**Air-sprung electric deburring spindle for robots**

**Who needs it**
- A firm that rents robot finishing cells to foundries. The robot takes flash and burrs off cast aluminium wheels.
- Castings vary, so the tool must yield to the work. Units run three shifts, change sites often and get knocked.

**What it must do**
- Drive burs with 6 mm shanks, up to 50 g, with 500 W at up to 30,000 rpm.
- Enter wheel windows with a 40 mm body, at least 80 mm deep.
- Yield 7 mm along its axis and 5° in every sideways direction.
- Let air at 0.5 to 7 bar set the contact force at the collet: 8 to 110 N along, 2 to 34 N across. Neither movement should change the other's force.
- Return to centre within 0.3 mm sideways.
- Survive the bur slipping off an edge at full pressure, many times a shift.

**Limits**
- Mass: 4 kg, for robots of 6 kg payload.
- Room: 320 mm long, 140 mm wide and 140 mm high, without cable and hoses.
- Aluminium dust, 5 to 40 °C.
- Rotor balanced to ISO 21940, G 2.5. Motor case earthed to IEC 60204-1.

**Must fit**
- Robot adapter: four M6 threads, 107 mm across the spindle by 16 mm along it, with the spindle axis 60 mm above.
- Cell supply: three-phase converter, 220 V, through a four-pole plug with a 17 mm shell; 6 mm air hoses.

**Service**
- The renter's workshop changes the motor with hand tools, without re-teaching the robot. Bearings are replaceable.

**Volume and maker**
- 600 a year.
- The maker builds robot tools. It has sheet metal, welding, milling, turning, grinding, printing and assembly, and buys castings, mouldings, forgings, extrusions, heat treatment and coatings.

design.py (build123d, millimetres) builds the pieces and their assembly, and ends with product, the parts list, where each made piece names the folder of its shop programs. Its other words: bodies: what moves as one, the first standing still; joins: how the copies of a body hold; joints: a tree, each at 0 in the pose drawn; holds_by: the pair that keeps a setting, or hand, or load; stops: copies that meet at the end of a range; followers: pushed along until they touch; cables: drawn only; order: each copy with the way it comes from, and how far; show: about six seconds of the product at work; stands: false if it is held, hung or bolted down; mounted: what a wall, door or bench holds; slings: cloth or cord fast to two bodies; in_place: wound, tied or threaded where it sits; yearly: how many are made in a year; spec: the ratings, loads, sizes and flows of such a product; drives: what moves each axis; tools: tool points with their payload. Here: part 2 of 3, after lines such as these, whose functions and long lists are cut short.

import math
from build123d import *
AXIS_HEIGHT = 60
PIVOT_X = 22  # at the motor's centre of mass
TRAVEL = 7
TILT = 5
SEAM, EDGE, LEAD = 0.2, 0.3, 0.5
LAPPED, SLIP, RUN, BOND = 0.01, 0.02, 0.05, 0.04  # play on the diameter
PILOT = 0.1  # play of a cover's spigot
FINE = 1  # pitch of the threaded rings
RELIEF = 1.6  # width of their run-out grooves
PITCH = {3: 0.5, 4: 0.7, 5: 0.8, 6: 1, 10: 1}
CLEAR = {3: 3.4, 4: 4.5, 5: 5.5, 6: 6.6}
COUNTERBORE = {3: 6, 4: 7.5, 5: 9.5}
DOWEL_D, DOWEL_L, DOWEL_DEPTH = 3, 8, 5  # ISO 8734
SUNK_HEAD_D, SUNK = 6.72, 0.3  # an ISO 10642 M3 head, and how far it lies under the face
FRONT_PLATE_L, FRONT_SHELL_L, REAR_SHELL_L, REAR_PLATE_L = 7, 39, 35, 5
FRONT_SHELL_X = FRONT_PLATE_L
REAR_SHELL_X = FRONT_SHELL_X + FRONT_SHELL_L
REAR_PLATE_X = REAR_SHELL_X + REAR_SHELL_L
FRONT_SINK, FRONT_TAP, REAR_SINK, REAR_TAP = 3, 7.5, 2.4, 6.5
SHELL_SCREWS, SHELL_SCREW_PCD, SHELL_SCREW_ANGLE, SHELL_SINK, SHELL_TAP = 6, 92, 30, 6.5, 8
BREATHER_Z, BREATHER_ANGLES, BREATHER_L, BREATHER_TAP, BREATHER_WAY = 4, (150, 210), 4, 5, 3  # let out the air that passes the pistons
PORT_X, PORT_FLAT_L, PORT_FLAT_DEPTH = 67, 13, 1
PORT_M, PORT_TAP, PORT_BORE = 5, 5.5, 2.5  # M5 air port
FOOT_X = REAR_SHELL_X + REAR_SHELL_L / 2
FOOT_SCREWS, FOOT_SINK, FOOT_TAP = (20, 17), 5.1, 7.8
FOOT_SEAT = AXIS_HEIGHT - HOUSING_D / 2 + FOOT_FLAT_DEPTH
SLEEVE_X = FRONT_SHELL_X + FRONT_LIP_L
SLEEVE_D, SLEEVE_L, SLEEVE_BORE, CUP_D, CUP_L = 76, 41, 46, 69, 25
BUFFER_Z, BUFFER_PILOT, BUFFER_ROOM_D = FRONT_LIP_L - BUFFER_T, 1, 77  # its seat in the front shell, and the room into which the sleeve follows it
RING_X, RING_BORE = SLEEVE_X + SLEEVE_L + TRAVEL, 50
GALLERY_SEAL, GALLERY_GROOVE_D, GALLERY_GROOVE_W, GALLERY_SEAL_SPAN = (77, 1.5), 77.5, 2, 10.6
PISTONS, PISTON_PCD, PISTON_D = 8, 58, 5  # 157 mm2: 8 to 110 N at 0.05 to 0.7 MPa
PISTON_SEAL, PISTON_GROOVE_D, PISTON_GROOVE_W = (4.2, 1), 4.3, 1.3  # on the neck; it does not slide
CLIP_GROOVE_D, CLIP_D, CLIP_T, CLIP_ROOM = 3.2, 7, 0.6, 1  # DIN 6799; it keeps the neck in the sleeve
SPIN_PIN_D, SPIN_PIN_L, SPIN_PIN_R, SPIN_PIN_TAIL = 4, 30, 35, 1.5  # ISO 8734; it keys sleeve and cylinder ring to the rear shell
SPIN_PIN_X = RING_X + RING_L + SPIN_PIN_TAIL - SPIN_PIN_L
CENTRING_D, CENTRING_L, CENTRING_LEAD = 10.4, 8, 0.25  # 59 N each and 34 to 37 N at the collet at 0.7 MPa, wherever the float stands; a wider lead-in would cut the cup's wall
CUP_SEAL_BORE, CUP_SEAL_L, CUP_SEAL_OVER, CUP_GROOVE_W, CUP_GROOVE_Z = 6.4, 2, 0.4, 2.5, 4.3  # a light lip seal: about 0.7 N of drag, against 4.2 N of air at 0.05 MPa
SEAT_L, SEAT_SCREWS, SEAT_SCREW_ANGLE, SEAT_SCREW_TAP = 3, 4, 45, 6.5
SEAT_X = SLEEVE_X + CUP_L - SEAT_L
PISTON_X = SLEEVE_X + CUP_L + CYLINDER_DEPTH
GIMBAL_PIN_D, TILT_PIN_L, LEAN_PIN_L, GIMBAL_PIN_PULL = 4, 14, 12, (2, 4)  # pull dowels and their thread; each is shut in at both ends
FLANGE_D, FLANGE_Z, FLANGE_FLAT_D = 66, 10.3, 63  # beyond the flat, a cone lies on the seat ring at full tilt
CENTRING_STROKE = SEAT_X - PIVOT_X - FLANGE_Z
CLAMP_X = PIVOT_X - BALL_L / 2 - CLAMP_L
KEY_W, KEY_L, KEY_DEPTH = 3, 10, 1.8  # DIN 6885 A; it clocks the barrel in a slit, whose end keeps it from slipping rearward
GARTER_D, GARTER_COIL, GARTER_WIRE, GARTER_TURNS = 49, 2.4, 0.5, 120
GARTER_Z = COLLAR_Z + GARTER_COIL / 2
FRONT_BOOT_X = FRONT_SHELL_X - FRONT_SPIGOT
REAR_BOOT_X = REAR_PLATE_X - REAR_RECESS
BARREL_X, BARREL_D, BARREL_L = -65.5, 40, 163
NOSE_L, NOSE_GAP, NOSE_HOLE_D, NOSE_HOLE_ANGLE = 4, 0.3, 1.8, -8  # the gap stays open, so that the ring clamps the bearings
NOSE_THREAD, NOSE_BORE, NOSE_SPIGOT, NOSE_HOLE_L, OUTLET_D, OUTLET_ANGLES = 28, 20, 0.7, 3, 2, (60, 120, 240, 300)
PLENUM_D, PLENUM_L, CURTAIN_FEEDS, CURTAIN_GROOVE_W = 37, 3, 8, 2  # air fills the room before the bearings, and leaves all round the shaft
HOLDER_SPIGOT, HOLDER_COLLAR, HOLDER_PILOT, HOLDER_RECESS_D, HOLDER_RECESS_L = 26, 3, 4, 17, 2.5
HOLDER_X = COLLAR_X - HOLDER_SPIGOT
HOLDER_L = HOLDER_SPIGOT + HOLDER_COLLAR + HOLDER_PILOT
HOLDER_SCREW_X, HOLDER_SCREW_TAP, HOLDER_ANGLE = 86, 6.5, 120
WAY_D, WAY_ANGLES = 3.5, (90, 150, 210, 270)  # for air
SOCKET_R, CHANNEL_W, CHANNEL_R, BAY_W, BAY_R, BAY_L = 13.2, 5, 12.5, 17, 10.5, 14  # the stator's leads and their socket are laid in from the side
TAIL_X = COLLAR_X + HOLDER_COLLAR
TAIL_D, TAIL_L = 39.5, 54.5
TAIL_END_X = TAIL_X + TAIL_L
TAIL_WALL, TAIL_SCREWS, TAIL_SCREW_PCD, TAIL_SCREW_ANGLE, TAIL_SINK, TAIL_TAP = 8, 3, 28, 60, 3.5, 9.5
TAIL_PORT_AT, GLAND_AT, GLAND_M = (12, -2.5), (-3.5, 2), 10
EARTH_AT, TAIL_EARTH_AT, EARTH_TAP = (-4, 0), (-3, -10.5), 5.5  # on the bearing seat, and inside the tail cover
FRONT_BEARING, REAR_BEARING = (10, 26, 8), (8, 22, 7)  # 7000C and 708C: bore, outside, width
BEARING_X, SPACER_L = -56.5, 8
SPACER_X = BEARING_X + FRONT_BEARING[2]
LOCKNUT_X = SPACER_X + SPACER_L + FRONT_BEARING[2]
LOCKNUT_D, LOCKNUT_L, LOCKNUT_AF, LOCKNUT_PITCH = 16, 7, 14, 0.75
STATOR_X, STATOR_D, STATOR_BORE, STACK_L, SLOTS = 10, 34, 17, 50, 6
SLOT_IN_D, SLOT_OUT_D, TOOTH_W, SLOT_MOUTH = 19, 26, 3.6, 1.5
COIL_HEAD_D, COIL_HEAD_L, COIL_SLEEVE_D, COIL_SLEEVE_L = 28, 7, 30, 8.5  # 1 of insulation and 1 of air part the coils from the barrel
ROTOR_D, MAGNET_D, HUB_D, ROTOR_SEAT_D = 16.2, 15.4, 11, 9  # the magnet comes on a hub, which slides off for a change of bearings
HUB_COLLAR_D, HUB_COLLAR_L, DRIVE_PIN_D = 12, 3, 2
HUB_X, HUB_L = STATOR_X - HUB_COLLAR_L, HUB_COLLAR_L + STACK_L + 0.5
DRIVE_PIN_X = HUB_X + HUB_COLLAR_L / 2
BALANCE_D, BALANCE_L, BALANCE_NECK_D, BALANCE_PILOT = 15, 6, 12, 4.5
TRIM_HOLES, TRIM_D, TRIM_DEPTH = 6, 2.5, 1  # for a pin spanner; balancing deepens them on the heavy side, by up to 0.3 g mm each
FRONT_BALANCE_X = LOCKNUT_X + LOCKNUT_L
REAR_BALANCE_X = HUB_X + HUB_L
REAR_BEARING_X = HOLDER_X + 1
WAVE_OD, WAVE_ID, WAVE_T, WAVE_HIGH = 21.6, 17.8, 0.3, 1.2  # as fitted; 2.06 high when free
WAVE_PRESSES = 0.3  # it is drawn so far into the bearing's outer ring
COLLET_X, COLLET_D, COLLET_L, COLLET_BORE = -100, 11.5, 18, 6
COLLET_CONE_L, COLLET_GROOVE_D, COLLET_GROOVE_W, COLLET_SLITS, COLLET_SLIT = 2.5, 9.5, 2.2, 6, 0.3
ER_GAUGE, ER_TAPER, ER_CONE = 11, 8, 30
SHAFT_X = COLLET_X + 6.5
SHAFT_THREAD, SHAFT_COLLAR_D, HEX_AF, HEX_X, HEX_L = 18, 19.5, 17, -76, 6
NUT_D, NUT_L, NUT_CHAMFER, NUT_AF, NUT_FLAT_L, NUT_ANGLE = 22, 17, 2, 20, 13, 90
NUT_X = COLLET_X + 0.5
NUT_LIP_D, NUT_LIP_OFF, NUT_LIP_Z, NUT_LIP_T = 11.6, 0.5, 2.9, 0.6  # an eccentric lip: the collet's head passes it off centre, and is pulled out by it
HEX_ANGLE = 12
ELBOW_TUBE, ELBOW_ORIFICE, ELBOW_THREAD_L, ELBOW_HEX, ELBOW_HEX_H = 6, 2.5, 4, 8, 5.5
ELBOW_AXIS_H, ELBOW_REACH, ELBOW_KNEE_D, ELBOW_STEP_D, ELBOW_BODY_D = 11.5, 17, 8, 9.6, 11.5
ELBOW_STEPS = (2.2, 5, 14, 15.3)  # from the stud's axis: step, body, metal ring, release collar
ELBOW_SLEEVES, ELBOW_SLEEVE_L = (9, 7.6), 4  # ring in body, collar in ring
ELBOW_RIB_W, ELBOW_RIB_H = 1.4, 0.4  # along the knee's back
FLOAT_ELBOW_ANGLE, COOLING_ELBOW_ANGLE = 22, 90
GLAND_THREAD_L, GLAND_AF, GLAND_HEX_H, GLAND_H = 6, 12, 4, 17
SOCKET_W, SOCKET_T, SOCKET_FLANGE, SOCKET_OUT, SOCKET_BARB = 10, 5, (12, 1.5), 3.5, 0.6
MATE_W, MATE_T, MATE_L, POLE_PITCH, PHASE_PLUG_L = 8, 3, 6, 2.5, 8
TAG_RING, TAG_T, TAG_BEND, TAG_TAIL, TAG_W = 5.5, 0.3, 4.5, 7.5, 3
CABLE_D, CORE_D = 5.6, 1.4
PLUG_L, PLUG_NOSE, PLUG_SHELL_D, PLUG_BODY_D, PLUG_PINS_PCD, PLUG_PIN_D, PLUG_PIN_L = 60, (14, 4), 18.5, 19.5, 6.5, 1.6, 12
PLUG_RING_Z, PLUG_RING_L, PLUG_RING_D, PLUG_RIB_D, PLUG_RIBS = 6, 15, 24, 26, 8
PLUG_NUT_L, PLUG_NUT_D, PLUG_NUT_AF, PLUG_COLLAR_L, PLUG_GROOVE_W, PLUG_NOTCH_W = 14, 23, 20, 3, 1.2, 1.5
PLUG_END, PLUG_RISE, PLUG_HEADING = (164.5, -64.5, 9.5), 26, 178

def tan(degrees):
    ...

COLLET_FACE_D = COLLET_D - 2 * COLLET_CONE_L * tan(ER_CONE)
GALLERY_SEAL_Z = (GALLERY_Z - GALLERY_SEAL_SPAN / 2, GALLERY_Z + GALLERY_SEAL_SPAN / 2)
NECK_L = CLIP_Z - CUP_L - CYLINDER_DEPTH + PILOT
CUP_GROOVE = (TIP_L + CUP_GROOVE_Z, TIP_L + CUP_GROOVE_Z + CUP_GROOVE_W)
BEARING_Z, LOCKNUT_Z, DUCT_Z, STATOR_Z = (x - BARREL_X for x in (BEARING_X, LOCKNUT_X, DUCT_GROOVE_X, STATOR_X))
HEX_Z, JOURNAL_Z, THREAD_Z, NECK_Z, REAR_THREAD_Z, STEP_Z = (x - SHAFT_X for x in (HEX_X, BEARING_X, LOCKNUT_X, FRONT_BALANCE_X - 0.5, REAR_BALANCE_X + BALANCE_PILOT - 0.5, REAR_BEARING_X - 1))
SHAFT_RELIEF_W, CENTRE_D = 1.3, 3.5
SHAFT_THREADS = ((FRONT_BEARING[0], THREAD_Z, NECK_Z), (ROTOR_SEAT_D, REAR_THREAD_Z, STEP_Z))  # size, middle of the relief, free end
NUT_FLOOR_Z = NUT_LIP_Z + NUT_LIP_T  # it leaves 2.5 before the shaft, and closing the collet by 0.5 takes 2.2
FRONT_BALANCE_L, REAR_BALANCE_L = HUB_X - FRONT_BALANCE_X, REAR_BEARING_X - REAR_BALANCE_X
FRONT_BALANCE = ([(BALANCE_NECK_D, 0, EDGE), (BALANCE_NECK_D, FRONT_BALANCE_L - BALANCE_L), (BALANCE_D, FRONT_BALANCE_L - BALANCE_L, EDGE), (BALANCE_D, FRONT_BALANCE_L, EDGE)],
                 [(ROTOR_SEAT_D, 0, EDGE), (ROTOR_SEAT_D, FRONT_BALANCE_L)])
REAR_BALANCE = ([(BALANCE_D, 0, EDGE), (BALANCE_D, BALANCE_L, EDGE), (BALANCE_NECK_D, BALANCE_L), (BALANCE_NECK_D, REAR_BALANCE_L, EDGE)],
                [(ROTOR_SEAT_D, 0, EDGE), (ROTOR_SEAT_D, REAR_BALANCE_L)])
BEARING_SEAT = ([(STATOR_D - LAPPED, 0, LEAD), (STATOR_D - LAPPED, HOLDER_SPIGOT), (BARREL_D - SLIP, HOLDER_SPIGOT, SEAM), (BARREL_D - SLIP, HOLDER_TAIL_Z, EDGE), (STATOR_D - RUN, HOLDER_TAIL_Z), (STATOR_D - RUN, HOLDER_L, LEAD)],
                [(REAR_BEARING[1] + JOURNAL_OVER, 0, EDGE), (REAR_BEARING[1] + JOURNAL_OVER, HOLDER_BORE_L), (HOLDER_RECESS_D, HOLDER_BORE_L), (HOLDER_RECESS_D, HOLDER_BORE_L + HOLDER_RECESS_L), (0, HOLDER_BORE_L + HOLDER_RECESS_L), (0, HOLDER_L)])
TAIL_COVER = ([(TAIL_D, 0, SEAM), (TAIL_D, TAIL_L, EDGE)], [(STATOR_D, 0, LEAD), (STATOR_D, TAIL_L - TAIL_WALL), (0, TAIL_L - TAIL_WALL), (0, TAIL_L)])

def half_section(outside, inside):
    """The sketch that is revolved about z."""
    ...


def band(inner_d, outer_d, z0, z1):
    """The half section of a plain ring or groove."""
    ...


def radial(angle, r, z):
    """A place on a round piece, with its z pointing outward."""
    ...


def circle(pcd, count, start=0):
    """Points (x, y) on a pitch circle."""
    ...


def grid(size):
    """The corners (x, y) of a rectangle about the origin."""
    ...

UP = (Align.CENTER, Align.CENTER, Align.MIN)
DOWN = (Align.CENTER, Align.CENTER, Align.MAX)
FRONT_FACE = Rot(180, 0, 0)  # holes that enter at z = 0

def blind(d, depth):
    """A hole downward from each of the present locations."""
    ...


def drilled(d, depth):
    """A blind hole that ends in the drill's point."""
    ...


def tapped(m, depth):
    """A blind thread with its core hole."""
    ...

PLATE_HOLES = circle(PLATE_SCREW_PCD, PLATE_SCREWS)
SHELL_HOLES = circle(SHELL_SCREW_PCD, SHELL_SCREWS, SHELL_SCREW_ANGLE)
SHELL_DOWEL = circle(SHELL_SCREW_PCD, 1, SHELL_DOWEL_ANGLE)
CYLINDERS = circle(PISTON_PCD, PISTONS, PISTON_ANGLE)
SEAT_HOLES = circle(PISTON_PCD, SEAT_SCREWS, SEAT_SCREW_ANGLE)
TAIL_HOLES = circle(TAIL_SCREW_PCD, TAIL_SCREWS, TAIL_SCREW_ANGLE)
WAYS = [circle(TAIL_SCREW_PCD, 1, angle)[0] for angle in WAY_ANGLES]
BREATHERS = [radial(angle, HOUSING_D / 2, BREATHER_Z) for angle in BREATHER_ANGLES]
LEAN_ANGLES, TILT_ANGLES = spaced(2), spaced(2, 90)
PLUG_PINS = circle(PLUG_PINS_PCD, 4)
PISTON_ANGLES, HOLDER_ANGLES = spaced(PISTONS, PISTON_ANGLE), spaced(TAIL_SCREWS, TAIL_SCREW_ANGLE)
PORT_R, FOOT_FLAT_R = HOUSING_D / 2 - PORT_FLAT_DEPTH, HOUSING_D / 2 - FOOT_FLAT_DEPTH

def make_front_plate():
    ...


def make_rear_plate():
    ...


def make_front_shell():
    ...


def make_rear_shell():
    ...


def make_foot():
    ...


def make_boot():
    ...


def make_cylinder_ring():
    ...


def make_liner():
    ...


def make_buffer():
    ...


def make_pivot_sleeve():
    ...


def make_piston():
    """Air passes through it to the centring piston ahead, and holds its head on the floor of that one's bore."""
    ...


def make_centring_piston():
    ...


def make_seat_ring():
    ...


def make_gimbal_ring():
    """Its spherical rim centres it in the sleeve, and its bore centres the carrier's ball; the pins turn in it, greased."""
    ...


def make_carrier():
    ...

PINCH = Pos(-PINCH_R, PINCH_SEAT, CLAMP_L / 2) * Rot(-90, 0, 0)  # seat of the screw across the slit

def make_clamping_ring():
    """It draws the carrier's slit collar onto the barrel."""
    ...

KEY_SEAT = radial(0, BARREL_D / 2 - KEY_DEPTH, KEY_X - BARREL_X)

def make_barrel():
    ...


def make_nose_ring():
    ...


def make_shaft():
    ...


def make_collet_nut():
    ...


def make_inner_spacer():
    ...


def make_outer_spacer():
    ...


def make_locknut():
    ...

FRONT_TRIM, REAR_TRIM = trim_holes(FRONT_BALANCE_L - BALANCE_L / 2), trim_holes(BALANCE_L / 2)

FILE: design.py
def make_front_balance_ring():
    with BuildPart() as ring:
        revolve(half_section(*FRONT_BALANCE), axis=Axis.Z)
        with Locations(*FRONT_TRIM):
            drilled(TRIM_D, TRIM_DEPTH)
    return ring.part


def make_rear_balance_ring():
    """It is also the nut that clamps the rotor's hub."""
    with BuildPart() as ring:
        revolve(half_section(*REAR_BALANCE), axis=Axis.Z)
        with Locations(*REAR_TRIM):
            drilled(TRIM_D, TRIM_DEPTH)
    return ring.part


def make_rear_bearing_seat():
    with BuildPart() as seat:
        revolve(half_section(*BEARING_SEAT), axis=Axis.Z)
        with Locations((CHANNEL_R, 0)):  # channel for the leads
            Box(STATOR_D, CHANNEL_W, HOLDER_SPIGOT, align=(Align.MIN, Align.CENTER, Align.MIN), mode=Mode.SUBTRACT)
        with BuildSketch(Plane(radial(0, BAY_R, HOLDER_SPIGOT - BAY_L / 2))):  # bay from which the socket is pushed into its window
            RectangleRounded(BAY_L, BAY_W, CHANNEL_W / 2)
        extrude(amount=STATOR_D, mode=Mode.SUBTRACT)
        with BuildSketch(Plane.XY.offset(HOLDER_L)), Locations((SOCKET_R, 0)):
            SlotOverall(SOCKET_W + PILOT, SOCKET_T + PILOT, rotation=90)
        extrude(amount=HOLDER_SPIGOT - HOLDER_L - 1, mode=Mode.SUBTRACT)
        with Locations((0, 0, HOLDER_L)):
            with Locations(EARTH_AT):
                tapped(3, EARTH_TAP)
            with Locations(*TAIL_HOLES):
                tapped(3, TAIL_TAP)
            with Locations(*WAYS):
                Hole(WAY_D / 2)
        with Locations(*[radial(angle, STATOR_D / 2, HOLDER_SCREW_X - HOLDER_X) for angle in HOLDER_ANGLES]):
            tapped(3, HOLDER_SCREW_TAP)
    return seat.part


TAIL_EARTH = Pos(*TAIL_EARTH_AT, TAIL_L - TAIL_WALL) * FRONT_FACE  # a bare spot, which is masked in anodising


def make_tail_cover():
    with BuildPart() as cover:
        revolve(half_section(*TAIL_COVER), axis=Axis.Z)
        with Locations((0, 0, TAIL_L)):
            with Locations(*TAIL_HOLES):
                CounterBoreHole(CLEAR[3] / 2, COUNTERBORE[3] / 2, TAIL_SINK, TAIL_WALL)
            with Locations(TAIL_PORT_AT):
                blind(PORT_M, TAIL_WALL)
            with Locations(GLAND_AT):
                blind(GLAND_M, TAIL_WALL)
        with Locations(TAIL_EARTH):
            tapped(3, EARTH_TAP)
    return cover.part


# ---- Bought parts


def bearing_balls(size):
    """Pitch radius and ball radius of a spindle bearing."""
    return (size[0] + size[1]) / 4, (size[1] - size[0]) * 0.14


def make_bearing_inner(size):
    (bore, _, width), (pitch_r, ball_r) = size, bearing_balls(size)
    land = 2 * pitch_r - 1.5 * ball_r
    with BuildPart() as ring:
        revolve(half_section([(land, 0), (land, width)], [(bore, 0, EDGE), (bore, width, EDGE)]), axis=Axis.Z)
        with Locations((0, 0, width / 2)):
            Torus(pitch_r, ball_r + SLIP, mode=Mode.SUBTRACT)
    return ring.part


def make_bearing_outer(size):
    """The outer ring, with its balls and both seals."""
    (_, outside, width), (pitch_r, ball_r) = size, bearing_balls(size)
    land, lip = 2 * pitch_r + 1.5 * ball_r, 2 * pitch_r - 1.5 * ball_r + SEAM
    with BuildPart() as ring:
        revolve(half_section([(outside, 0, EDGE), (outside, width, EDGE)], [(land, 0), (land, width)]), axis=Axis.Z)
        for z in (EDGE, width - EDGE - LEAD):
            revolve(band(lip, land, z, z + LEAD), axis=Axis.Z)
        with Locations((0, 0, width / 2)), PolarLocations(pitch_r, 9, 20):
            Sphere(ball_r, rotation=(0, 0, 180))
    return ring.part


def stator_slots():
    with BuildSketch() as slots:
        Circle(SLOT_OUT_D / 2)
        Circle(SLOT_IN_D / 2, mode=Mode.SUBTRACT)
        with PolarLocations(SLOT_OUT_D / 2, SLOTS):
            Rectangle(SLOT_OUT_D / 2, TOOTH_W, mode=Mode.SUBTRACT)
    return slots.sketch


def make_stator():
    with BuildPart() as stack:
        revolve(half_section([(STATOR_D - BOND, 0, EDGE), (STATOR_D - BOND, STACK_L)], [(STATOR_BORE, 0), (STATOR_BORE, STACK_L)]), axis=Axis.Z)
        extrude(stator_slots(), amount=STACK_L, mode=Mode.SUBTRACT)
        with PolarLocations(SLOT_IN_D / 2, SLOTS, 180 / SLOTS):
            Box(SLOT_IN_D - STATOR_BORE + 1, SLOT_MOUTH, STACK_L, align=UP, mode=Mode.SUBTRACT)
    return stack.part


def make_winding():
    with BuildPart() as winding:
        extrude(stator_slots(), amount=STACK_L)
        for end, out in ((0, -COIL_HEAD_L), (STACK_L, STACK_L + COIL_HEAD_L)):
            revolve(half_section([(COIL_HEAD_D, end), (COIL_HEAD_D, out, 1.5)], [(SLOT_IN_D - LEAD, end), (SLOT_IN_D - LEAD, out, 1.5)]), axis=Axis.Z)
    return winding.part


def make_tube(bore, outside, length):
    with BuildPart() as tube:
        revolve(band(bore, outside, 0, length), axis=Axis.Z)
    return tube.part


def make_rotor_hub():
    with BuildPart() as hub:
        revolve(half_section([(HUB_COLLAR_D, 0), (HUB_COLLAR_D, HUB_COLLAR_L), (HUB_D, HUB_COLLAR_L), (HUB_D, HUB_L)], [(ROTOR_SEAT_D, 0, EDGE), (ROTOR_SEAT_D, HUB_L)]), axis=Axis.Z)
        Box(2 * HUB_COLLAR_D, DRIVE_PIN_D + RUN, HUB_COLLAR_L - SEAM, align=UP, mode=Mode.SUBTRACT)  # notches for the drive pin
    return hub.part


def make_wave_washer():
    rise = (WAVE_HIGH + WAVE_PRESSES - WAVE_T) / 2
    rims = [Edge.make_spline([(x, y, rise + rise * math.cos(3 * math.atan2(y, x))) for x, y in circle(d, 36)], periodic=True) for d in (WAVE_ID, WAVE_OD)]
    with BuildPart() as washer:
        extrude(Face.make_surface_from_curves(*rims), amount=WAVE_T, dir=(0, 0, 1))
    return washer.part


def make_collet():
    taper_z, gauge_z = COLLET_CONE_L + COLLET_GROOVE_W, SHAFT_X - COLLET_X
    taper = [(ER_GAUGE - 2 * (z - gauge_z) * tan(ER_TAPER), z) for z in (taper_z, COLLET_L)]
    outside = [(COLLET_FACE_D, 0), (COLLET_D, COLLET_CONE_L), (COLLET_GROOVE_D, COLLET_CONE_L), (COLLET_GROOVE_D, taper_z), *taper]
    with BuildPart() as collet:
        revolve(half_section(outside, [(COLLET_BORE, 0, EDGE), (COLLET_BORE, COLLET_L)]), axis=Axis.Z)
        for z, angle in ((-COLLET_CONE_L, 0), (2 * COLLET_CONE_L, 180 / COLLET_SLITS)):  # slit from each end in turn
            with Locations((0, 0, z)), PolarLocations(COLLET_D / 2, COLLET_SLITS, angle):
                Box(COLLET_BORE + 1, COLLET_SLIT, COLLET_L, align=UP, mode=Mode.SUBTRACT)
    return collet.part


def make_torus(bore, cord):
    with BuildPart() as ring:
        Torus((bore + cord) / 2, cord / 2)
    return ring.part


def make_cup_seal():
    """Its lips point to the air, and are drawn free."""
    middle, over = (CENTRING_D + CUP_SEAL_BORE) / 2, CUP_SEAL_OVER
    with BuildPart() as seal:
        revolve(half_section([(CENTRING_D - over, 0), (CENTRING_D + over, CUP_SEAL_L), (CENTRING_D - over, CUP_SEAL_L), (middle, CUP_SEAL_L / 2)],
                             [(CUP_SEAL_BORE + over, 0), (CUP_SEAL_BORE - over, CUP_SEAL_L), (CUP_SEAL_BORE + over, CUP_SEAL_L)]), axis=Axis.Z)
    return seal.part


def make_garter_spring():
    pitch_r = (GARTER_D - GARTER_COIL) / 2
    with BuildPart() as spring:
        Torus(pitch_r, GARTER_COIL / 2 - GARTER_WIRE / 2)
        with PolarLocations(pitch_r, GARTER_TURNS, 180 / GARTER_TURNS):
            Cylinder(GARTER_COIL / 2, 1.4 * GARTER_WIRE, rotation=(90, 0, 0))
    return spring.part


def make_dowel(d, length, pull=None):
    """pull: the size and depth of the thread by which it is drawn out."""
    with BuildPart() as dowel:
        revolve(half_section([(d, 0, d / 10), (d, length, d / 10)], [(0, 0), (0, length)]), axis=Axis.Z)
        if pull:
            with Locations((0, 0, length)):
                blind(*pull)
    return dowel.part


def make_clip():
    with BuildPart() as clip:
        with BuildSketch():
            Circle(CLIP_D / 2)
            Circle(CLIP_GROOVE_D / 2, mode=Mode.SUBTRACT)
            Rectangle(CLIP_D, 0.85 * CLIP_GROOVE_D, align=(Align.MIN, Align.CENTER), mode=Mode.SUBTRACT)
        extrude(amount=CLIP_T)
    return clip.part


def make_key():
    with BuildPart() as key:
        with BuildSketch():
            SlotOverall(KEY_L, KEY_W)
        extrude(amount=KEY_W)
    return key.part


def make_breather():
    with BuildPart() as plug:
        revolve(half_section([(PORT_M, -BREATHER_L, LEAD), (PORT_M, 0, EDGE)], [(0, -BREATHER_L), (0, 0)]), axis=Axis.Z)
        with BuildSketch():
            RegularPolygon(BREATHER_WAY / 2, 6, major_radius=False)
        extrude(amount=-BREATHER_L, mode=Mode.SUBTRACT)
    return plug.part


def make_screw(m, length, head, key):
    """A socket screw; head: the corners of its head, from the shank upward."""
    top = head[-1][1]
    with BuildPart() as screw:
        revolve(half_section([(m, -length, 0.12 * m), *head], [(0, -length), (0, top)]), axis=Axis.Z)
        with BuildSketch(Plane.XY.offset(top)):
            RegularPolygon(key / 2, 6, major_radius=False)
        extrude(amount=-0.55 * key, mode=Mode.SUBTRACT)
    return screw.part


def make_cap_screw(m, length):
    head_d, key = {3: (5.5, 2.5), 4: (7, 3), 5: (8.5, 4)}[m]
    return make_screw(m, length, [(m, 0), (head_d, 0), (head_d, m, m / 10)], key)


def make_button_screw(length):
    return make_screw(4, length, [(4, 0), (7.6, 0), (7.6, 0.35), (6.9, 0.9), (5.4, 1.7), (3.2, 2.2)], 2.5)


def make_countersunk_screw(length):
    return make_screw(3, length, [(3, (3 - SUNK_HEAD_D) / 2), (SUNK_HEAD_D, 0)], 2)


ELBOW_OUT = Pos(0, 0, ELBOW_AXIS_H) * Rot(0, 90, 0)  # along the tube


def make_elbow_stud():
    with BuildPart() as stud:
        with BuildSketch():
            RegularPolygon(ELBOW_HEX / 2, 6, major_radius=False)
        extrude(amount=ELBOW_HEX_H)
        revolve(half_section([(PORT_M, -ELBOW_THREAD_L, LEAD), (PORT_M, ELBOW_HEX_H + 2)], [(0, -ELBOW_THREAD_L), (0, ELBOW_HEX_H + 2)]), axis=Axis.Z)
        Hole(ELBOW_ORIFICE / 2)
    return stud.part


def make_elbow_body():
    step, body, end, _ = ELBOW_STEPS
    with BuildPart() as elbow:
        with Locations((0, 0, ELBOW_AXIS_H)):
            Sphere(ELBOW_KNEE_D / 2)
            Cylinder(ELBOW_KNEE_D / 2, ELBOW_AXIS_H - ELBOW_HEX_H, align=DOWN)
        outside = [(ELBOW_KNEE_D - SEAM, 0), (ELBOW_KNEE_D - SEAM, step), (ELBOW_STEP_D, step, LEAD), (ELBOW_STEP_D, body), (ELBOW_BODY_D, body, LEAD), (ELBOW_BODY_D, end, EDGE)]
        revolve(ELBOW_OUT * half_section(outside, [(0, 0), (0, end)]), axis=Axis((0, 0, ELBOW_AXIS_H), (1, 0, 0)))
        with BuildSketch(Plane.XZ), Locations((0, ELBOW_AXIS_H)):  # rib
            Circle(ELBOW_KNEE_D / 2 + ELBOW_RIB_H)
            Rectangle(ELBOW_KNEE_D / 2 + ELBOW_RIB_H, ELBOW_AXIS_H - ELBOW_HEX_H - 1, align=Align.MAX)
            Rectangle(step, ELBOW_KNEE_D / 2 + ELBOW_RIB_H, align=Align.MIN)
            with Locations((step, 0)):
                Rectangle(body - step, ELBOW_STEP_D / 2 + ELBOW_RIB_H, align=Align.MIN)
        extrude(amount=ELBOW_RIB_W / 2, both=True)
        with Locations((0, 0, ELBOW_AXIS_H + ELBOW_ORIFICE / 2 + SEAM)):
            blind(ELBOW_ORIFICE + SEAM, ELBOW_AXIS_H)
        with Locations((0, 0, ELBOW_HEX_H + 2)):
            blind(PORT_M, 2)
        with Locations(ELBOW_OUT * Pos(0, 0, end)):
            blind(ELBOW_ORIFICE, end)
            blind(ELBOW_TUBE, end - step - 1)
            blind(ELBOW_SLEEVES[0], ELBOW_SLEEVE_L)
    return elbow.part


def make_elbow_ring():
    length, (outside, bore) = ELBOW_STEPS[3] - ELBOW_STEPS[2], ELBOW_SLEEVES
    with BuildPart() as ring:
        revolve(half_section([(outside, -ELBOW_SLEEVE_L), (outside, 0), (ELBOW_BODY_D - 1, 0), (ELBOW_BODY_D - 1, length)], [(bore, -ELBOW_SLEEVE_L), (bore, length)]), axis=Axis.Z)
    return ring.part


def make_elbow_collar():
    length = ELBOW_REACH - ELBOW_STEPS[3]
    with BuildPart() as collar:
        outside = [(ELBOW_SLEEVES[1], -ELBOW_SLEEVE_L), (ELBOW_SLEEVES[1], 0), (ELBOW_BODY_D - SEAM, 0, SEAM), (ELBOW_BODY_D - SEAM, length, LEAD)]
        revolve(half_section(outside, [(ELBOW_TUBE, -ELBOW_SLEEVE_L), (ELBOW_TUBE, length, EDGE)]), axis=Axis.Z)
    return collar.part


def make_gland():
    nut_z, dome_z = GLAND_HEX_H + 1, 0.64 * GLAND_H
    with BuildPart() as gland:
        outside = [(GLAND_M, -GLAND_THREAD_L, 0.7), (GLAND_M, dome_z), (GLAND_AF - LEAD, dome_z), (GLAND_AF - LEAD, GLAND_H)]
        revolve(half_section(outside, [(0, -GLAND_THREAD_L), (0, GLAND_H)]), axis=Axis.Z)
        fillet(gland.edges().sort_by(Axis.Z)[-1], 3)
        for z0, z1 in ((0, GLAND_HEX_H), (nut_z, dome_z)):
            with BuildSketch(Plane.XY.offset(z0)):
                RegularPolygon(GLAND_AF / 2, 6, major_radius=False, rotation=30)
            extrude(amount=z1 - z0)
        Hole(CABLE_D / 2 + 0.1)
    return gland.part


def mate_section():
    """The phase plug's spigot, which a cut corner keys."""
    with BuildSketch() as section:
        Rectangle(MATE_T, MATE_W)
        chamfer(section.vertices().sort_by_distance((MATE_T, MATE_W, 0))[0], MATE_T / 3)
    return section.sketch

def make_phase_socket():
    """It stands on z = 0 where it leaves its window; a flange and two barbs on spring arms hold it there."""
    (flange_w, flange_l), window_l = SOCKET_FLANGE, HOLDER_L - HOLDER_SPIGOT
    with BuildPart() as socket:
        with BuildSketch(Plane.XY.offset(-window_l)):
            SlotOverall(SOCKET_W, SOCKET_T, rotation=90)
        extrude(amount=window_l + SOCKET_OUT)
        with BuildSketch(Plane.XY.offset(-window_l - flange_l)):
            SlotOverall(flange_w, SOCKET_T, rotation=90)
        extrude(amount=flange_l)
        with BuildSketch(Plane.XZ):
            Polygon((-SOCKET_T / 2 - SOCKET_BARB, 0), (SOCKET_T / 2 + SOCKET_BARB, 0), (SOCKET_T / 2, SOCKET_OUT / 2), (-SOCKET_T / 2, SOCKET_OUT / 2), align=None)
        extrude(amount=POLE_PITCH / 2, both=True)
        extrude(Pos(0, 0, SOCKET_OUT) * mate_section(), amount=-MATE_L, mode=Mode.SUBTRACT)
    return socket.part


def make_phase_plug():
    with BuildPart() as plug:
        with BuildSketch():
            SlotOverall(SOCKET_W, SOCKET_T, rotation=90)
        extrude(amount=PHASE_PLUG_L)
        extrude(mate_section(), amount=-MATE_L)
    return plug.part


def make_earth_tag():
    with BuildPart() as tag:
        Cylinder(TAG_RING / 2, TAG_T, align=UP)
        Box(TAG_BEND, TAG_W, TAG_T, align=(Align.MIN, Align.CENTER, Align.MIN))
        with Locations((TAG_BEND, 0, 0)):
            Box(TAG_T, TAG_W, TAG_TAIL, align=UP)
        Hole(3.2 / 2)
    return tag.part


def make_plug_body():
    nose_d, nose_l = PLUG_NOSE
    nut_z = PLUG_L - PLUG_NUT_L
    with BuildPart() as body:
        outside = [(nose_d, 0, LEAD), (nose_d, nose_l), (PLUG_SHELL_D, nose_l, LEAD), (PLUG_SHELL_D, PLUG_RING_Z + PLUG_RING_L), (PLUG_BODY_D, PLUG_RING_Z + PLUG_RING_L), (PLUG_BODY_D, nut_z),
                   (nose_d, nut_z), (nose_d, PLUG_L - 2)]
        revolve(half_section(outside, [(nose_d - 2, 0), (nose_d - 2, nose_l), (0, nose_l), (0, nut_z), (CABLE_D + SEAM, nut_z), (CABLE_D + SEAM, PLUG_L - 2)]), axis=Axis.Z)
        with Locations((0, nose_d / 2, LEAD)):  # key
            Box(2, 1.5, nose_l, align=UP)
        with Locations((0, 0, EDGE + PLUG_PIN_L)), Locations(*PLUG_PINS):
            blind(PLUG_PIN_D, PLUG_PIN_L)
    return body.part


def make_plug_pin():
    with BuildPart() as pin:
        revolve(half_section([(PLUG_PIN_D, 0, EDGE), (PLUG_PIN_D, PLUG_PIN_L)], [(0, 0), (0, PLUG_PIN_L)]), axis=Axis.Z)
    return pin.part


def make_plug_ring():
    with BuildPart() as ring:
        revolve(half_section([(PLUG_RING_D, 0, 0.8), (PLUG_RING_D, PLUG_RING_L, 1)], [(PLUG_RING_D - 3, 0), (PLUG_RING_D - 3, PLUG_RING_L - 3), (PLUG_SHELL_D, PLUG_RING_L - 3), (PLUG_SHELL_D, PLUG_RING_L)]), axis=Axis.Z)
        with BuildSketch(Plane.XY.offset(3)), PolarLocations(PLUG_RIB_D / 2 - 1, PLUG_RIBS, 180 / PLUG_RIBS):  # rounded grip ribs
            RectangleRounded(2, 3.5, 0.9)
        extrude(amount=PLUG_RING_L - 4.5)
    return ring.part


def make_plug_nut():
    with BuildPart() as nut:
        with BuildSketch():
            RegularPolygon(PLUG_NUT_AF / 2, 6, major_radius=False)
        extrude(amount=PLUG_NUT_L)
        revolve(half_section([(PLUG_NUT_D - 1, 0), (PLUG_NUT_D - 1, PLUG_NUT_L, 2)], [(0, 0), (0, PLUG_NUT_L)]), axis=Axis.Z, mode=Mode.INTERSECT)
        Cylinder(PLUG_NUT_D / 2, PLUG_COLLAR_L, align=UP)
        revolve(band(PLUG_BODY_D, 2 * PLUG_NUT_D, PLUG_COLLAR_L, PLUG_COLLAR_L + PLUG_GROOVE_W), axis=Axis.Z, mode=Mode.SUBTRACT)
        with PolarLocations(PLUG_NUT_D / 2, 2):  # notches in the collar
            Box(PLUG_NUT_D - PLUG_NUT_AF, PLUG_NOTCH_W, PLUG_COLLAR_L, align=UP, mode=Mode.SUBTRACT)
        Cylinder(PLUG_NOSE[0] / 2, PLUG_NUT_L - 2, align=UP, mode=Mode.SUBTRACT)
        Hole(CABLE_D / 2 + 0.1)
    return nut.part


# ---- Places in the product


def along(x, angle=0):
    """On the spindle's axis, z toward the tail."""
    return Plane((x, 0, AXIS_HEIGHT), x_dir=(0, 0, 1), z_dir=(1, 0, 0)).location * Rot(0, 0, angle)


def point(place, *at):
    return [round(v, 3) for v in (place * Pos(*at)).position]


def way(place, z=1):
    return [round(v, 4) for v in (place * Pos(0, 0, z)).position - place.position]


FOOT_PLACE = Pos(FOOT_X, 0, 0)
FLOAT_ELBOW = Pos(PORT_X, 0, AXIS_HEIGHT + PORT_R) * Rot(0, 0, FLOAT_ELBOW_ANGLE)
COOLING_ELBOW = along(TAIL_END_X) * Pos(*TAIL_PORT_AT) * Rot(0, 0, COOLING_ELBOW_ANGLE)
ELBOWS = (FLOAT_ELBOW, COOLING_ELBOW)
GLAND_PLACE = along(TAIL_END_X) * Pos(*GLAND_AT)
HOLDER_PLACE = along(HOLDER_X, HOLDER_ANGLE)
SOCKET_PLACE = HOLDER_PLACE * Pos(SOCKET_R, 0, HOLDER_L)
EARTH_PLACES = (HOLDER_PLACE * Pos(*EARTH_AT, HOLDER_L), along(TAIL_X) * TAIL_EARTH)
PINCH_PLACE = along(CLAMP_X) * PINCH
HOLDER_SCREWS = [along(HOLDER_SCREW_X) * radial(angle, BARREL_D / 2 - SUNK, 0) for angle in HOLDER_ANGLES]
TILT_PINS = [along(PIVOT_X) * radial(angle, BARREL_D / 2 + SEAM, 0) for angle in TILT_ANGLES]
LEAN_PINS = [along(PIVOT_X) * radial(angle, SLEEVE_D / 2 - LEAD - LEAN_PIN_L, 0) for angle in LEAN_ANGLES]
DRIVE_PIN_PLACE = along(DRIVE_PIN_X, HEX_ANGLE) * radial(0, -HUB_COLLAR_D / 2, 0)
BREATHER_PLACES = [along(FRONT_SHELL_X) * place * Pos(0, 0, -SEAM) for place in BREATHERS]
CLIPS = [along(PISTON_X + NECK_L, angle) * Pos(PISTON_PCD / 2, 0) for angle in PISTON_ANGLES]
NUT_PLACE = along(NUT_X, NUT_ANGLE)
BOOTS = (along(FRONT_BOOT_X) * FRONT_FACE, along(REAR_BOOT_X))
PLUG_PLACE = Pos(*PLUG_END) * Rot(0, 0, PLUG_HEADING) * Rot(0, -90 - PLUG_RISE, 0) * Pos(0, 0, -PLUG_L)

if __name__ == "__main__":
    piston, clip, centring_piston, boot, garter, breather = make_piston(), make_clip(), make_centring_piston(), make_boot(), make_garter_spring(), make_breather()
    dowel, tilt_pin, lean_pin = make_dowel(DOWEL_D, DOWEL_L), make_dowel(GIMBAL_PIN_D, TILT_PIN_L, GIMBAL_PIN_PULL), make_dowel(GIMBAL_PIN_D, LEAN_PIN_L, GIMBAL_PIN_PULL)
    inner, outer = make_bearing_inner(FRONT_BEARING), make_bearing_outer(FRONT_BEARING)
    front_screw, rear_screw, sunk_screw = make_button_screw(10), make_button_screw(8), make_countersunk_screw(8)
    shell_screw, foot_screw, tail_screw, earth_screw = make_cap_screw(4, 35), make_cap_screw(5, 12), make_cap_screw(3, 55), make_cap_screw(3, 5)
    piston_seal, gallery_seal, cup_seal, coil_sleeve, tag = make_torus(*PISTON_SEAL), make_torus(*GALLERY_SEAL), make_cup_seal(), make_tube(COIL_HEAD_D + BOND, COIL_SLEEVE_D, COIL_SLEEVE_L), make_earth_tag()
    stud, elbow, elbow_ring, elbow_collar, pin = make_elbow_stud(), make_elbow_body(), make_elbow_ring(), make_elbow_collar(), make_plug_pin()
    assembly = Compound(children=[
        FOOT_PLACE * make_foot(),  # Foot-1
        along(0) * make_front_plate(),  # Front plate-1
        along(FRONT_SHELL_X) * make_front_shell(),  # Front shell-1
        along(REAR_SHELL_X) * make_rear_shell(),  # Rear shell-1
        along(REAR_PLATE_X) * make_rear_plate(),  # Rear plate-1
        along(RING_X) * make_cylinder_ring(),  # Cylinder ring-1
        along(SLEEVE_X) * make_liner(),  # Liner-1
        along(FRONT_SHELL_X + BUFFER_Z) * make_buffer(),  # Buffer-1
        along(SPIN_PIN_X) * Pos(SPIN_PIN_R, 0) * make_dowel(SPIN_PIN_D, SPIN_PIN_L),  # Anti-spin pin-1
        *[along(RING_X + z) * gallery_seal for z in GALLERY_SEAL_Z],  # Gallery seal
        *[place * breather for place in BREATHER_PLACES],  # Breather
        *[place * boot for place in BOOTS],  # Boot
        *[place * Pos(0, 0, GARTER_Z) * garter for place in BOOTS],  # Garter spring
        FOOT_PLACE * Pos(0, 0, FOOT_SEAT - DOWEL_DEPTH) * dowel,  # Dowel-1
        along(REAR_SHELL_X + DOWEL_DEPTH - LEAD - DOWEL_L) * Pos(*SHELL_DOWEL[0]) * dowel,  # Dowel-2
        *[FOOT_PLACE * Pos(*at, FOOT_SINK) * FRONT_FACE * foot_screw for at in grid(FOOT_SCREWS)],  # Foot screw
        *[along(REAR_PLATE_X - SHELL_SINK) * Pos(*at) * shell_screw for at in SHELL_HOLES],  # Shell screw
        *[along(FRONT_SINK) * Pos(*at) * FRONT_FACE * front_screw for at in PLATE_HOLES],  # Front plate screw
        *[along(REAR_PLATE_X + REAR_PLATE_L - REAR_SINK) * Pos(*at) * rear_screw for at in PLATE_HOLES],  # Rear plate screw
        along(SLEEVE_X) * make_pivot_sleeve(),  # Pivot sleeve-1
        *[along(PISTON_X) * Pos(*at) * piston for at in CYLINDERS],  # Piston
        *[along(PISTON_X + NECK_L / 2) * Pos(*at) * piston_seal for at in CYLINDERS],  # Piston seal
        *[place * clip for place in CLIPS],  # Piston clip
        *[along(PIVOT_X + FLANGE_Z) * Pos(*at) * centring_piston for at in CYLINDERS],  # Centring piston
        *[along(PIVOT_X + FLANGE_Z + CUP_GROOVE[0]) * Pos(*at) * cup_seal for at in CYLINDERS],  # Cup seal
        along(SEAT_X) * make_seat_ring(),  # Seat ring-1
        *[along(SEAT_X + SUNK) * Pos(*at) * FRONT_FACE * sunk_screw for at in SEAT_HOLES],  # Seat ring screw
        along(PIVOT_X) * make_gimbal_ring(),  # Gimbal ring-1
        *[place * tilt_pin for place in TILT_PINS],  # Tilt pin
        *[place * lean_pin for place in LEAN_PINS],  # Lean pin
        along(PIVOT_X) * make_carrier(),  # Carrier-1
        along(CLAMP_X) * make_clamping_ring(),  # Clamping ring-1
        PINCH_PLACE * make_cap_screw(3, 12),  # Pinch screw-1
        along(BARREL_X) * KEY_SEAT * make_key(),  # Key-1
        along(BARREL_X) * make_barrel(),  # Barrel-1
        along(BARREL_X, NOSE_HOLE_ANGLE) * make_nose_ring(),  # Nose ring-1
        along(STATOR_X) * make_stator(),  # Stator-1
        along(STATOR_X) * make_winding(),  # Winding-1
        *[along(x) * coil_sleeve for x in (STATOR_X - COIL_SLEEVE_L, STATOR_X + STACK_L)],  # Coil sleeve
        HOLDER_PLACE * make_rear_bearing_seat(),  # Rear bearing seat-1
        *[place * sunk_screw for place in HOLDER_SCREWS],  # Seat screw
        along(TAIL_X) * make_tail_cover(),  # Tail cover-1
        *[along(TAIL_END_X - TAIL_SINK) * Pos(*at) * tail_screw for at in TAIL_HOLES],  # Tail screw
        along(SHAFT_X, HEX_ANGLE) * make_shaft(),  # Shaft-1
        along(COLLET_X) * make_collet(),  # Collet-1
        NUT_PLACE * make_collet_nut(),  # Collet nut-1
        *[along(x) * inner for x in (BEARING_X, SPACER_X + SPACER_L)],  # Front bearing inner
        *[along(x) * outer for x in (BEARING_X, SPACER_X + SPACER_L)],  # Front bearing outer
        along(SPACER_X) * make_inner_spacer(),  # Inner spacer-1
        along(SPACER_X) * make_outer_spacer(),  # Outer spacer-1
        along(LOCKNUT_X) * make_locknut(),  # Locknut-1
        along(FRONT_BALANCE_X) * make_front_balance_ring(),  # Front balance ring-1
        DRIVE_PIN_PLACE * make_dowel(DRIVE_PIN_D, HUB_COLLAR_D),  # Drive pin-1
        along(HUB_X, HEX_ANGLE) * make_rotor_hub(),  # Rotor hub-1
        along(STATOR_X) * make_tube(HUB_D, MAGNET_D, STACK_L),  # Rotor magnet-1
        along(STATOR_X) * make_tube(MAGNET_D, ROTOR_D, STACK_L),  # Rotor sleeve-1
        along(REAR_BALANCE_X) * make_rear_balance_ring(),  # Rear balance ring-1
        along(REAR_BEARING_X) * make_bearing_inner(REAR_BEARING),  # Rear bearing inner-1
        along(REAR_BEARING_X) * make_bearing_outer(REAR_BEARING),  # Rear bearing outer-1
        along(REAR_BEARING_X + REAR_BEARING[2] - WAVE_PRESSES) * make_wave_washer(),  # Wave washer-1
        SOCKET_PLACE * make_phase_socket(),  # Phase socket-1
        SOCKET_PLACE * Pos(0, 0, SOCKET_OUT) * make_phase_plug(),  # Phase plug-1
        *[place * tag for place in EARTH_PLACES],  # Earth tag
        *[place * Pos(0, 0, TAG_T) * earth_screw for place in EARTH_PLACES],  # Earth screw
        GLAND_PLACE * make_gland(),  # Cable gland-1
        *[place * stud for place in ELBOWS],  # Elbow stud
        *[place * elbow for place in ELBOWS],  # Elbow body
        *[place * ELBOW_OUT * Pos(0, 0, ELBOW_STEPS[2]) * elbow_ring for place in ELBOWS],  # Elbow ring
        *[place * ELBOW_OUT * Pos(0, 0, ELBOW_STEPS[3]) * elbow_collar for place in ELBOWS],  # Elbow collar
        PLUG_PLACE * make_plug_body(),  # Plug body-1
        *[PLUG_PLACE * Pos(*at, EDGE) * pin for at in PLUG_PINS],  # Plug pin
        PLUG_PLACE * Pos(0, 0, PLUG_RING_Z) * make_plug_ring(),  # Plug ring-1
        PLUG_PLACE * Pos(0, 0, PLUG_L - PLUG_NUT_L) * make_plug_nut(),  # Plug nut-1
    ])


def copies(name, count):
    return [f"{name}-{i + 1}" for i in range(count)]


def made(name, material, finish, *threads):
    return {name: {"folder": name.lower().replace(" ", "_").replace("-", "_"), "material": material, "finish": finish, **({"threads": list(threads)} if threads else {})}}


def bought(name, what, material, finish, grams, **more):
    return {name: {"bought": what, "material": material, "finish": finish, "grams": grams, **more}}


def thread(male, d, pitch, z0, z1):
    return {"male": male, "d": d, "pitch": pitch, "from": [0, 0, z0], "to": [0, 0, z1]}


def put(names, side, travel):
    return {"put": [names] if isinstance(names, str) else names, "from": side, "travel": travel}


def put_each(name, places, travel):
    """One step a copy, each along the z of its place."""
    return [put(copy, way(place), travel) for copy, place in zip(copies(name, len(places)), places)]


def dowel_pin(name, d, length, standard="ISO 8734"):
    return bought(name, f"hardened dowel pin {d} m6 x {length}, steel, {standard}", "hardened steel, 60 HRC", "ground steel", round(6.1e-3 * d**2 * length, 2))


def elbow_parts(n):
    return [f"Elbow {part}-{n}" for part in ("stud", "body", "ring", "collar")]


def stator_lead(y):
    """From the winding along the bearing seat's channel to its pole in the socket.

    It is cut 20 longer, so that the socket goes in with the seat half drawn out; the slack folds into the bay
    """
    socket_z, close = HOLDER_SPIGOT - SOCKET_FLANGE[1], y * (CORE_D + PILOT) / POLE_PITCH
    course = [(COIL_HEAD_D / 2 - 2, close, STATOR_X + STACK_L + COIL_HEAD_L - HOLDER_X), (SOCKET_R + PILOT, close, 0), (SOCKET_R + PILOT, close, HOLDER_SPIGOT - BAY_L + 1), (SOCKET_R, y, socket_z)]
    return [["motor", point(HOLDER_PLACE, *at), REAR] for at in course]


def core(start, at):
    """From a terminal to the end of the cable's sheath."""
    return [["motor", start, REAR], ["motor", point(GLAND_PLACE, *at, -TAIL_WALL), REAR]]


FRONT, REAR, ABOVE, BELOW = [-1, 0, 0], [1, 0, 0], [0, 0, 1], [0, 0, -1]
ALUMINIUM, BLUE = "aluminium 6061-T6", "#1558b8 anodised aluminium"
STAINLESS, HARD_STAINLESS, ALLOY, HARD = "stainless steel 303", "stainless steel 420", "alloy steel 42CrMo4", "bearing steel 100Cr6"
MOTOR_UNIT = "frameless spindle motor 34 x 50, rotor on a hub of bore 9, 2 poles of Sm2Co17, laminations M270-35A, 220 V 500 W, 30000 rpm, 0.16 N m"
FRONT_UNIT, REAR_UNIT = "angular contact ball bearing 7000C P4, sealed, matched for light preload, 10 x 26 x 8", "angular contact ball bearing 708C P4, sealed, 8 x 22 x 7"
ELBOW_UNIT, PLUG_UNIT = "compact push-in elbow M5, 6 mm tube, swivelling, 10 bar", "circular cable plug, 17 mm shell, 4 pins, 500 V 5 A, IP68, cable 5 to 8 mm"
PULL_DOWEL = "with a pulling thread, DIN 7979"
PIVOT = [PIVOT_X, 0, AXIS_HEIGHT]
MID_TRAVEL = TRAVEL / 2
SWING = 0.7 * TILT
CORE_ENDS = circle(CABLE_D - 2 * CORE_D, 4)
POLES, PHASE_COLOURS = (-POLE_PITCH, 0, POLE_PITCH), ("brown", "black", "grey")
TAG_ENDS = [point(place, TAG_BEND, 0, TAG_TAIL) for place in EARTH_PLACES]
# The bonding lead's spare turn, which lets it be plugged on with the tail cover drawn back
BONDING_LOOP = [([126, 3, 57], REAR), ([133, 4.5, 64], ABOVE), ([126, 6, 71], FRONT), ([119, 7.5, 64], BELOW), ([126, 9, 57], REAR)]
ROTOR_PARTS = ["Rotor hub-1", "Rotor magnet-1", "Rotor sleeve-1"]
PAST_LIP = [round(v, 3) for v in (NUT_PLACE * Pos(NUT_LIP_OFF, 0, NUT_LIP_OFF / tan(ER_CONE))).position - NUT_PLACE.position]  # the collet slides down the nut's cone until it lines up with the lip
PLUG_PARTS = ["Plug body-1", "Plug ring-1", "Plug nut-1", *copies("Plug pin", 4)]

product = {
    "name": "Floating electric deburring spindle",
    "yearly": 600,
    "pieces": {
        **made("Foot", ALUMINIUM, BLUE),
        **made("Front plate", ALUMINIUM, BLUE),
        **made("Front shell", ALUMINIUM, BLUE),
        **made("Rear shell", ALUMINIUM, BLUE),
        **made("Rear plate", ALUMINIUM, BLUE),
        **made("Tail cover", ALUMINIUM, BLUE),
        **made("Cylinder ring", ALUMINIUM, "grey anodised aluminium"),
        **made("Liner", HARD, "ground steel"),
        **made("Seat ring", HARD, "ground steel"),
        **made("Piston", HARD_STAINLESS, "ground steel"),
        **made("Centring piston", HARD_STAINLESS, "ground steel"),
        **made("Boot", "silicone", "black rubber"),
        **made("Pivot sleeve", ALUMINIUM, "grey anodised aluminium"),
        **made("Gimbal ring", "phosphor bronze", "bronze"),
        **made("Carrier", ALLOY, "ground steel"),
        **made("Clamping ring", "steel C45", "blackened steel"),
        **made("Barrel", STAINLESS, "stainless steel", thread(False, NOSE_THREAD, FINE, PLENUM_L, BEARING_Z - RELIEF)),
        **made("Nose ring", STAINLESS, "stainless steel", thread(True, NOSE_THREAD, FINE, NOSE_SPIGOT + CURTAIN_GROOVE_W, BEARING_Z - 1.5)),
        **made("Rear bearing seat", HARD_STAINLESS, "stainless steel"),
        **made("Shaft", ALLOY, "ground steel", thread(True, SHAFT_THREAD, FINE, 0, HEX_Z - RELIEF), *[thread(True, size, LOCKNUT_PITCH, z + SHAFT_RELIEF_W / 2, end) for size, z, end in SHAFT_THREADS]),
        **made("Collet nut", ALLOY, "blackened steel", thread(False, SHAFT_THREAD, FINE, NUT_FLOOR_Z + RELIEF, NUT_L)),
        **made("Locknut", ALLOY, "blackened steel", thread(False, FRONT_BEARING[0], LOCKNUT_PITCH, 0, LOCKNUT_L)),
        **made("Inner spacer", HARD, "ground steel"),
        **made("Outer spacer", HARD, "ground steel"),
        **made("Front balance ring", "brass C360", "brass"),
        **made("Rear balance ring", "brass C360", "brass", thread(False, ROTOR_SEAT_D, LOCKNUT_PITCH, BALANCE_PILOT, REAR_BALANCE_L)),
        **made("Buffer", "foam", "#c9a45c plastic"),
        **bought("Stator", MOTOR_UNIT, "laminated silicon steel", "steel", 165),
        **bought("Winding", MOTOR_UNIT, "copper, potted", "copper", 85),
        **bought("Coil sleeve", "insulating tube 30 x 28, cut to 8.5, glass epoxy, class F", "glass epoxy laminate, class F", "#b8a868 plastic", 1.4),
        **bought("Rotor hub", MOTOR_UNIT, "steel", "ground steel", 13),
        **bought("Rotor magnet", MOTOR_UNIT, "samarium cobalt magnet", "nickel", 38),
        **bought("Rotor sleeve", MOTOR_UNIT, "stainless steel", "stainless steel", 8),
        **bought("Front bearing inner", FRONT_UNIT, "bearing steel", "ground steel", 5),
        **bought("Front bearing outer", FRONT_UNIT, "bearing steel", "ground steel", 14),
        **bought("Rear bearing inner", REAR_UNIT, "bearing steel", "ground steel", 3),
        **bought("Rear bearing outer", REAR_UNIT, "bearing steel", "ground steel", 9),
        **bought("Wave washer", "wave spring washer for bearing 608, 21.6 x 17.8 x 0.3, 30 N", "spring steel", "bright steel", 0.28, flexible=True),
        **bought("Collet", "ER11 spring collet for 6 mm shanks, ISO 15488", "spring steel", "ground steel", 5),
        **bought("Garter spring", "garter spring, coil 2.4, 41 inside when free, stainless", "stainless spring steel", "dark grey steel", 2, flexible=True),
        **dowel_pin("Dowel", DOWEL_D, DOWEL_L),
        **dowel_pin("Anti-spin pin", SPIN_PIN_D, SPIN_PIN_L),
        **dowel_pin("Tilt pin", GIMBAL_PIN_D, TILT_PIN_L, PULL_DOWEL),
        **dowel_pin("Lean pin", GIMBAL_PIN_D, LEAN_PIN_L, PULL_DOWEL),
        **dowel_pin("Drive pin", DRIVE_PIN_D, HUB_COLLAR_D),
        **bought("Key", "parallel key DIN6885 A 3 x 3 x 10, steel C45", "steel C45", "bright steel", 0.66),
        **bought("Cup seal", "low-friction pneumatic piston cup seal 10.4 x 6.4 x 2, moulded to order", "rubber NBR", "black rubber", 0.1),
        **bought("Breather", "flush breather plug M5 with stainless gauze, precoated with thread lock", "brass", "nickel", 0.4, threads=[thread(True, PORT_M, PITCH[PORT_M], 0, -BREATHER_L)]),
        **bought("Elbow stud", ELBOW_UNIT, "brass", "nickel", 2.8, threads=[thread(True, PORT_M, PITCH[PORT_M], 0, -ELBOW_THREAD_L)]),
        **bought("Elbow body", ELBOW_UNIT, "pbt", "#c4c4be plastic", 1.7),
        **bought("Elbow ring", ELBOW_UNIT, "stainless steel", "nickel", 1),
        **bought("Elbow collar", ELBOW_UNIT, "pom", "#d2d2d0 plastic", 0.2),
        **bought("Cable gland", "mini cable gland M10 x 1, nickel-plated brass, cable 4 to 6 mm, IP68", "brass", "nickel", 11, threads=[thread(True, GLAND_M, PITCH[GLAND_M], 0, -GLAND_THREAD_L)]),
        **bought("Phase socket", "keyed snap-in socket, 3 shrouded poles, 250 V 5 A, crimped on the stator's leads", "pbt", "black plastic", 0.8),
        **bought("Phase plug", "keyed latching plug, 3 poles, 250 V 5 A", "pbt", "white plastic", 0.8),
        **bought("Earth tag", "toothed earth tag M3, locking push-on blade bent up 90 deg", "brass, tinned", "tinned", 0.1),
        **bought("Plug body", PLUG_UNIT, "nylon", "black plastic", 14),
        **bought("Plug pin", PLUG_UNIT, "brass", "nickel", 0.2),
        **bought("Plug ring", PLUG_UNIT, "nylon", "#3a66b8 plastic", 3),
        **bought("Plug nut", PLUG_UNIT, "nylon", "#3a66b8 plastic", 3),
        "Gallery seal": {"bought": "ORING 77x1.5", "material": "rubber NBR"},
        "Piston seal": {"bought": "ORING 4.2x1", "material": "rubber NBR"},
        "Piston clip": {"bought": "DIN6799 3.2"},
        "Foot screw": {"bought": "ISO4762 M5x12"},
        "Shell screw": {"bought": "ISO4762 M4x35"},
        "Front plate screw": {"bought": "ISO7380 M4x10"},
        "Rear plate screw": {"bought": "ISO7380 M4x8"},
        "Pinch screw": {"bought": "ISO4762 M3x12"},
        "Seat ring screw": {"bought": "ISO10642 M3x8"},
        "Seat screw": {"bought": "ISO10642 M3x8"},
        "Tail screw": {"bought": "ISO4762 M3x55"},
        "Earth screw": {"bought": "ISO4762 M3x5"},
    },
    "bodies": {
        "housing": ["Foot-1"],
        "sleeve": ["Pivot sleeve-1", *copies("Piston", PISTONS), *copies("Piston seal", PISTONS), *copies("Piston clip", PISTONS), "Seat ring-1", *copies("Seat ring screw", SEAT_SCREWS), *copies("Lean pin", 2)],
        "gimbal": ["Gimbal ring-1"],
        "motor": ["Barrel-1", "Key-1", "Carrier-1", *copies("Tilt pin", 2), "Clamping ring-1", "Pinch screw-1", "Nose ring-1", "Stator-1", "Winding-1", *copies("Coil sleeve", 2),
                  *copies("Front bearing outer", 2), "Outer spacer-1", "Rear bearing outer-1", "Wave washer-1", "Rear bearing seat-1", *copies("Seat screw", TAIL_SCREWS), "Tail cover-1", *copies("Tail screw", TAIL_SCREWS), "Phase socket-1", "Phase plug-1",
                  *copies("Earth tag", 2), *copies("Earth screw", 2), "Cable gland-1", *elbow_parts(2), *copies("Garter spring", 2)],
        "rotor": ["Shaft-1", "Collet-1", "Collet nut-1", *copies("Front bearing inner", 2), "Inner spacer-1", "Locknut-1", "Front balance ring-1", "Drive pin-1", *ROTOR_PARTS, "Rear balance ring-1", "Rear bearing inner-1"],
        **{f"piston {n}": [f"Centring piston-{n}", f"Cup seal-{n}"] for n in range(1, PISTONS + 1)},
    },
    "joins": [
        # Every screw but the earth screws, the locknut, rear balance ring and nose ring also take removable threadlocker, which is not listed
        ["Liner-1", "Front shell-1", "glue"], ["Anti-spin pin-1", "Cylinder ring-1", "press"], ["Dowel-1", "Foot-1", "press"], ["Dowel-2", "Rear shell-1", "press"],
        *[[pin, "Carrier-1", "press"] for pin in copies("Tilt pin", 2)], *[[pin, "Pivot sleeve-1", "press"] for pin in copies("Lean pin", 2)],
        ["Buffer-1", "Front shell-1", "glue"],  # with cyanoacrylate; it is also shut in between the lip and the sleeve
        ["Clamping ring-1", "Carrier-1", "clamp"], ["Carrier-1", "Barrel-1", "clamp"], ["Key-1", "Barrel-1", "press"],
        ["Stator-1", "Barrel-1", "glue"], *[[sleeve, "Winding-1", "glue"] for sleeve in copies("Coil sleeve", 2)], ["Drive pin-1", "Shaft-1", "press"], ["Phase socket-1", "Rear bearing seat-1", "snap"],
        ["Phase plug-1", "Phase socket-1", "press"],  # it is pushed on and latches
        *[[*pair, "press"] for n in (1, 2) for pair in zip(elbow_parts(n), elbow_parts(n)[1:])],  # sold in one: the body swivels on its stud and the collar slides
        *[[part, "Plug body-1", "press"] for part in PLUG_PARTS[1:]],  # sold in one: the ring is captive and turns, and the nut screws on
        ["Rear bearing inner-1", "Shaft-1", "press"],  # a k5 seat; the wave washer holds the ring against its shoulder
    ],
    # Air holds the sleeve forward and the motor centred, and the work moves them: 8 to 110 N along the spindle, 2 to 37 N across it, each whatever the other does.
    "joints": [
        {"name": "float", "type": "slide", "on": "housing", "moves": "sleeve", "at": PIVOT, "axis": REAR, "range": [0, TRAVEL], "holds_by": "load"},
        {"name": "lean", "type": "hinge", "on": "sleeve", "moves": "gimbal", "at": PIVOT, "axis": ABOVE, "range": [-TILT, TILT], "holds_by": "load"},
        {"name": "tilt", "type": "hinge", "on": "gimbal", "moves": "motor", "at": PIVOT, "axis": [0, 1, 0], "range": [-TILT, TILT], "holds_by": "load"},
        {"name": "spindle", "type": "hinge", "on": "motor", "moves": "rotor", "at": [SPACER_X, 0, AXIS_HEIGHT], "axis": FRONT},
        *[{"name": f"piston {i + 1}", "type": "slide", "on": "sleeve", "moves": f"piston {i + 1}", "at": point(along(SEAT_X), *at), "axis": REAR, "range": [0, round(CENTRING_STROKE, 2)], "holds_by": "load"}
          for i, at in enumerate(CYLINDERS)],
    ],
    "followers": [{"joint": f"piston {n}", "between": [f"Centring piston-{n}", "Carrier-1"], "toward": -1} for n in range(1, PISTONS + 1)],
    "stops": [
        {"joint": "float", "at": 0, "between": ["Pivot sleeve-1", "Buffer-1"]},
        {"joint": "float", "at": TRAVEL, "between": ["Pivot sleeve-1", "Cylinder ring-1"]},
        *[{"joint": axis, "at": end, "between": ["Carrier-1", "Seat ring-1"]} for axis in ("tilt", "lean") for end in (-TILT, TILT)],
    ],
    "slings": [[boot_copy, "housing", "motor"] for boot_copy in copies("Boot", 2)],  # moulded rubber that flexes between the two and stops nothing
    "drives": [{"joint": "spindle", "by": ["Stator-1", "Rotor magnet-1"], "rated": 0.16, "peak": 0.32, "speed": 30000 * 6, "brake": False}],
    "tools": [{"on": "Collet-1", "at": [COLLET_X, 0, AXIS_HEIGHT], "payload_kg": 0.05}],
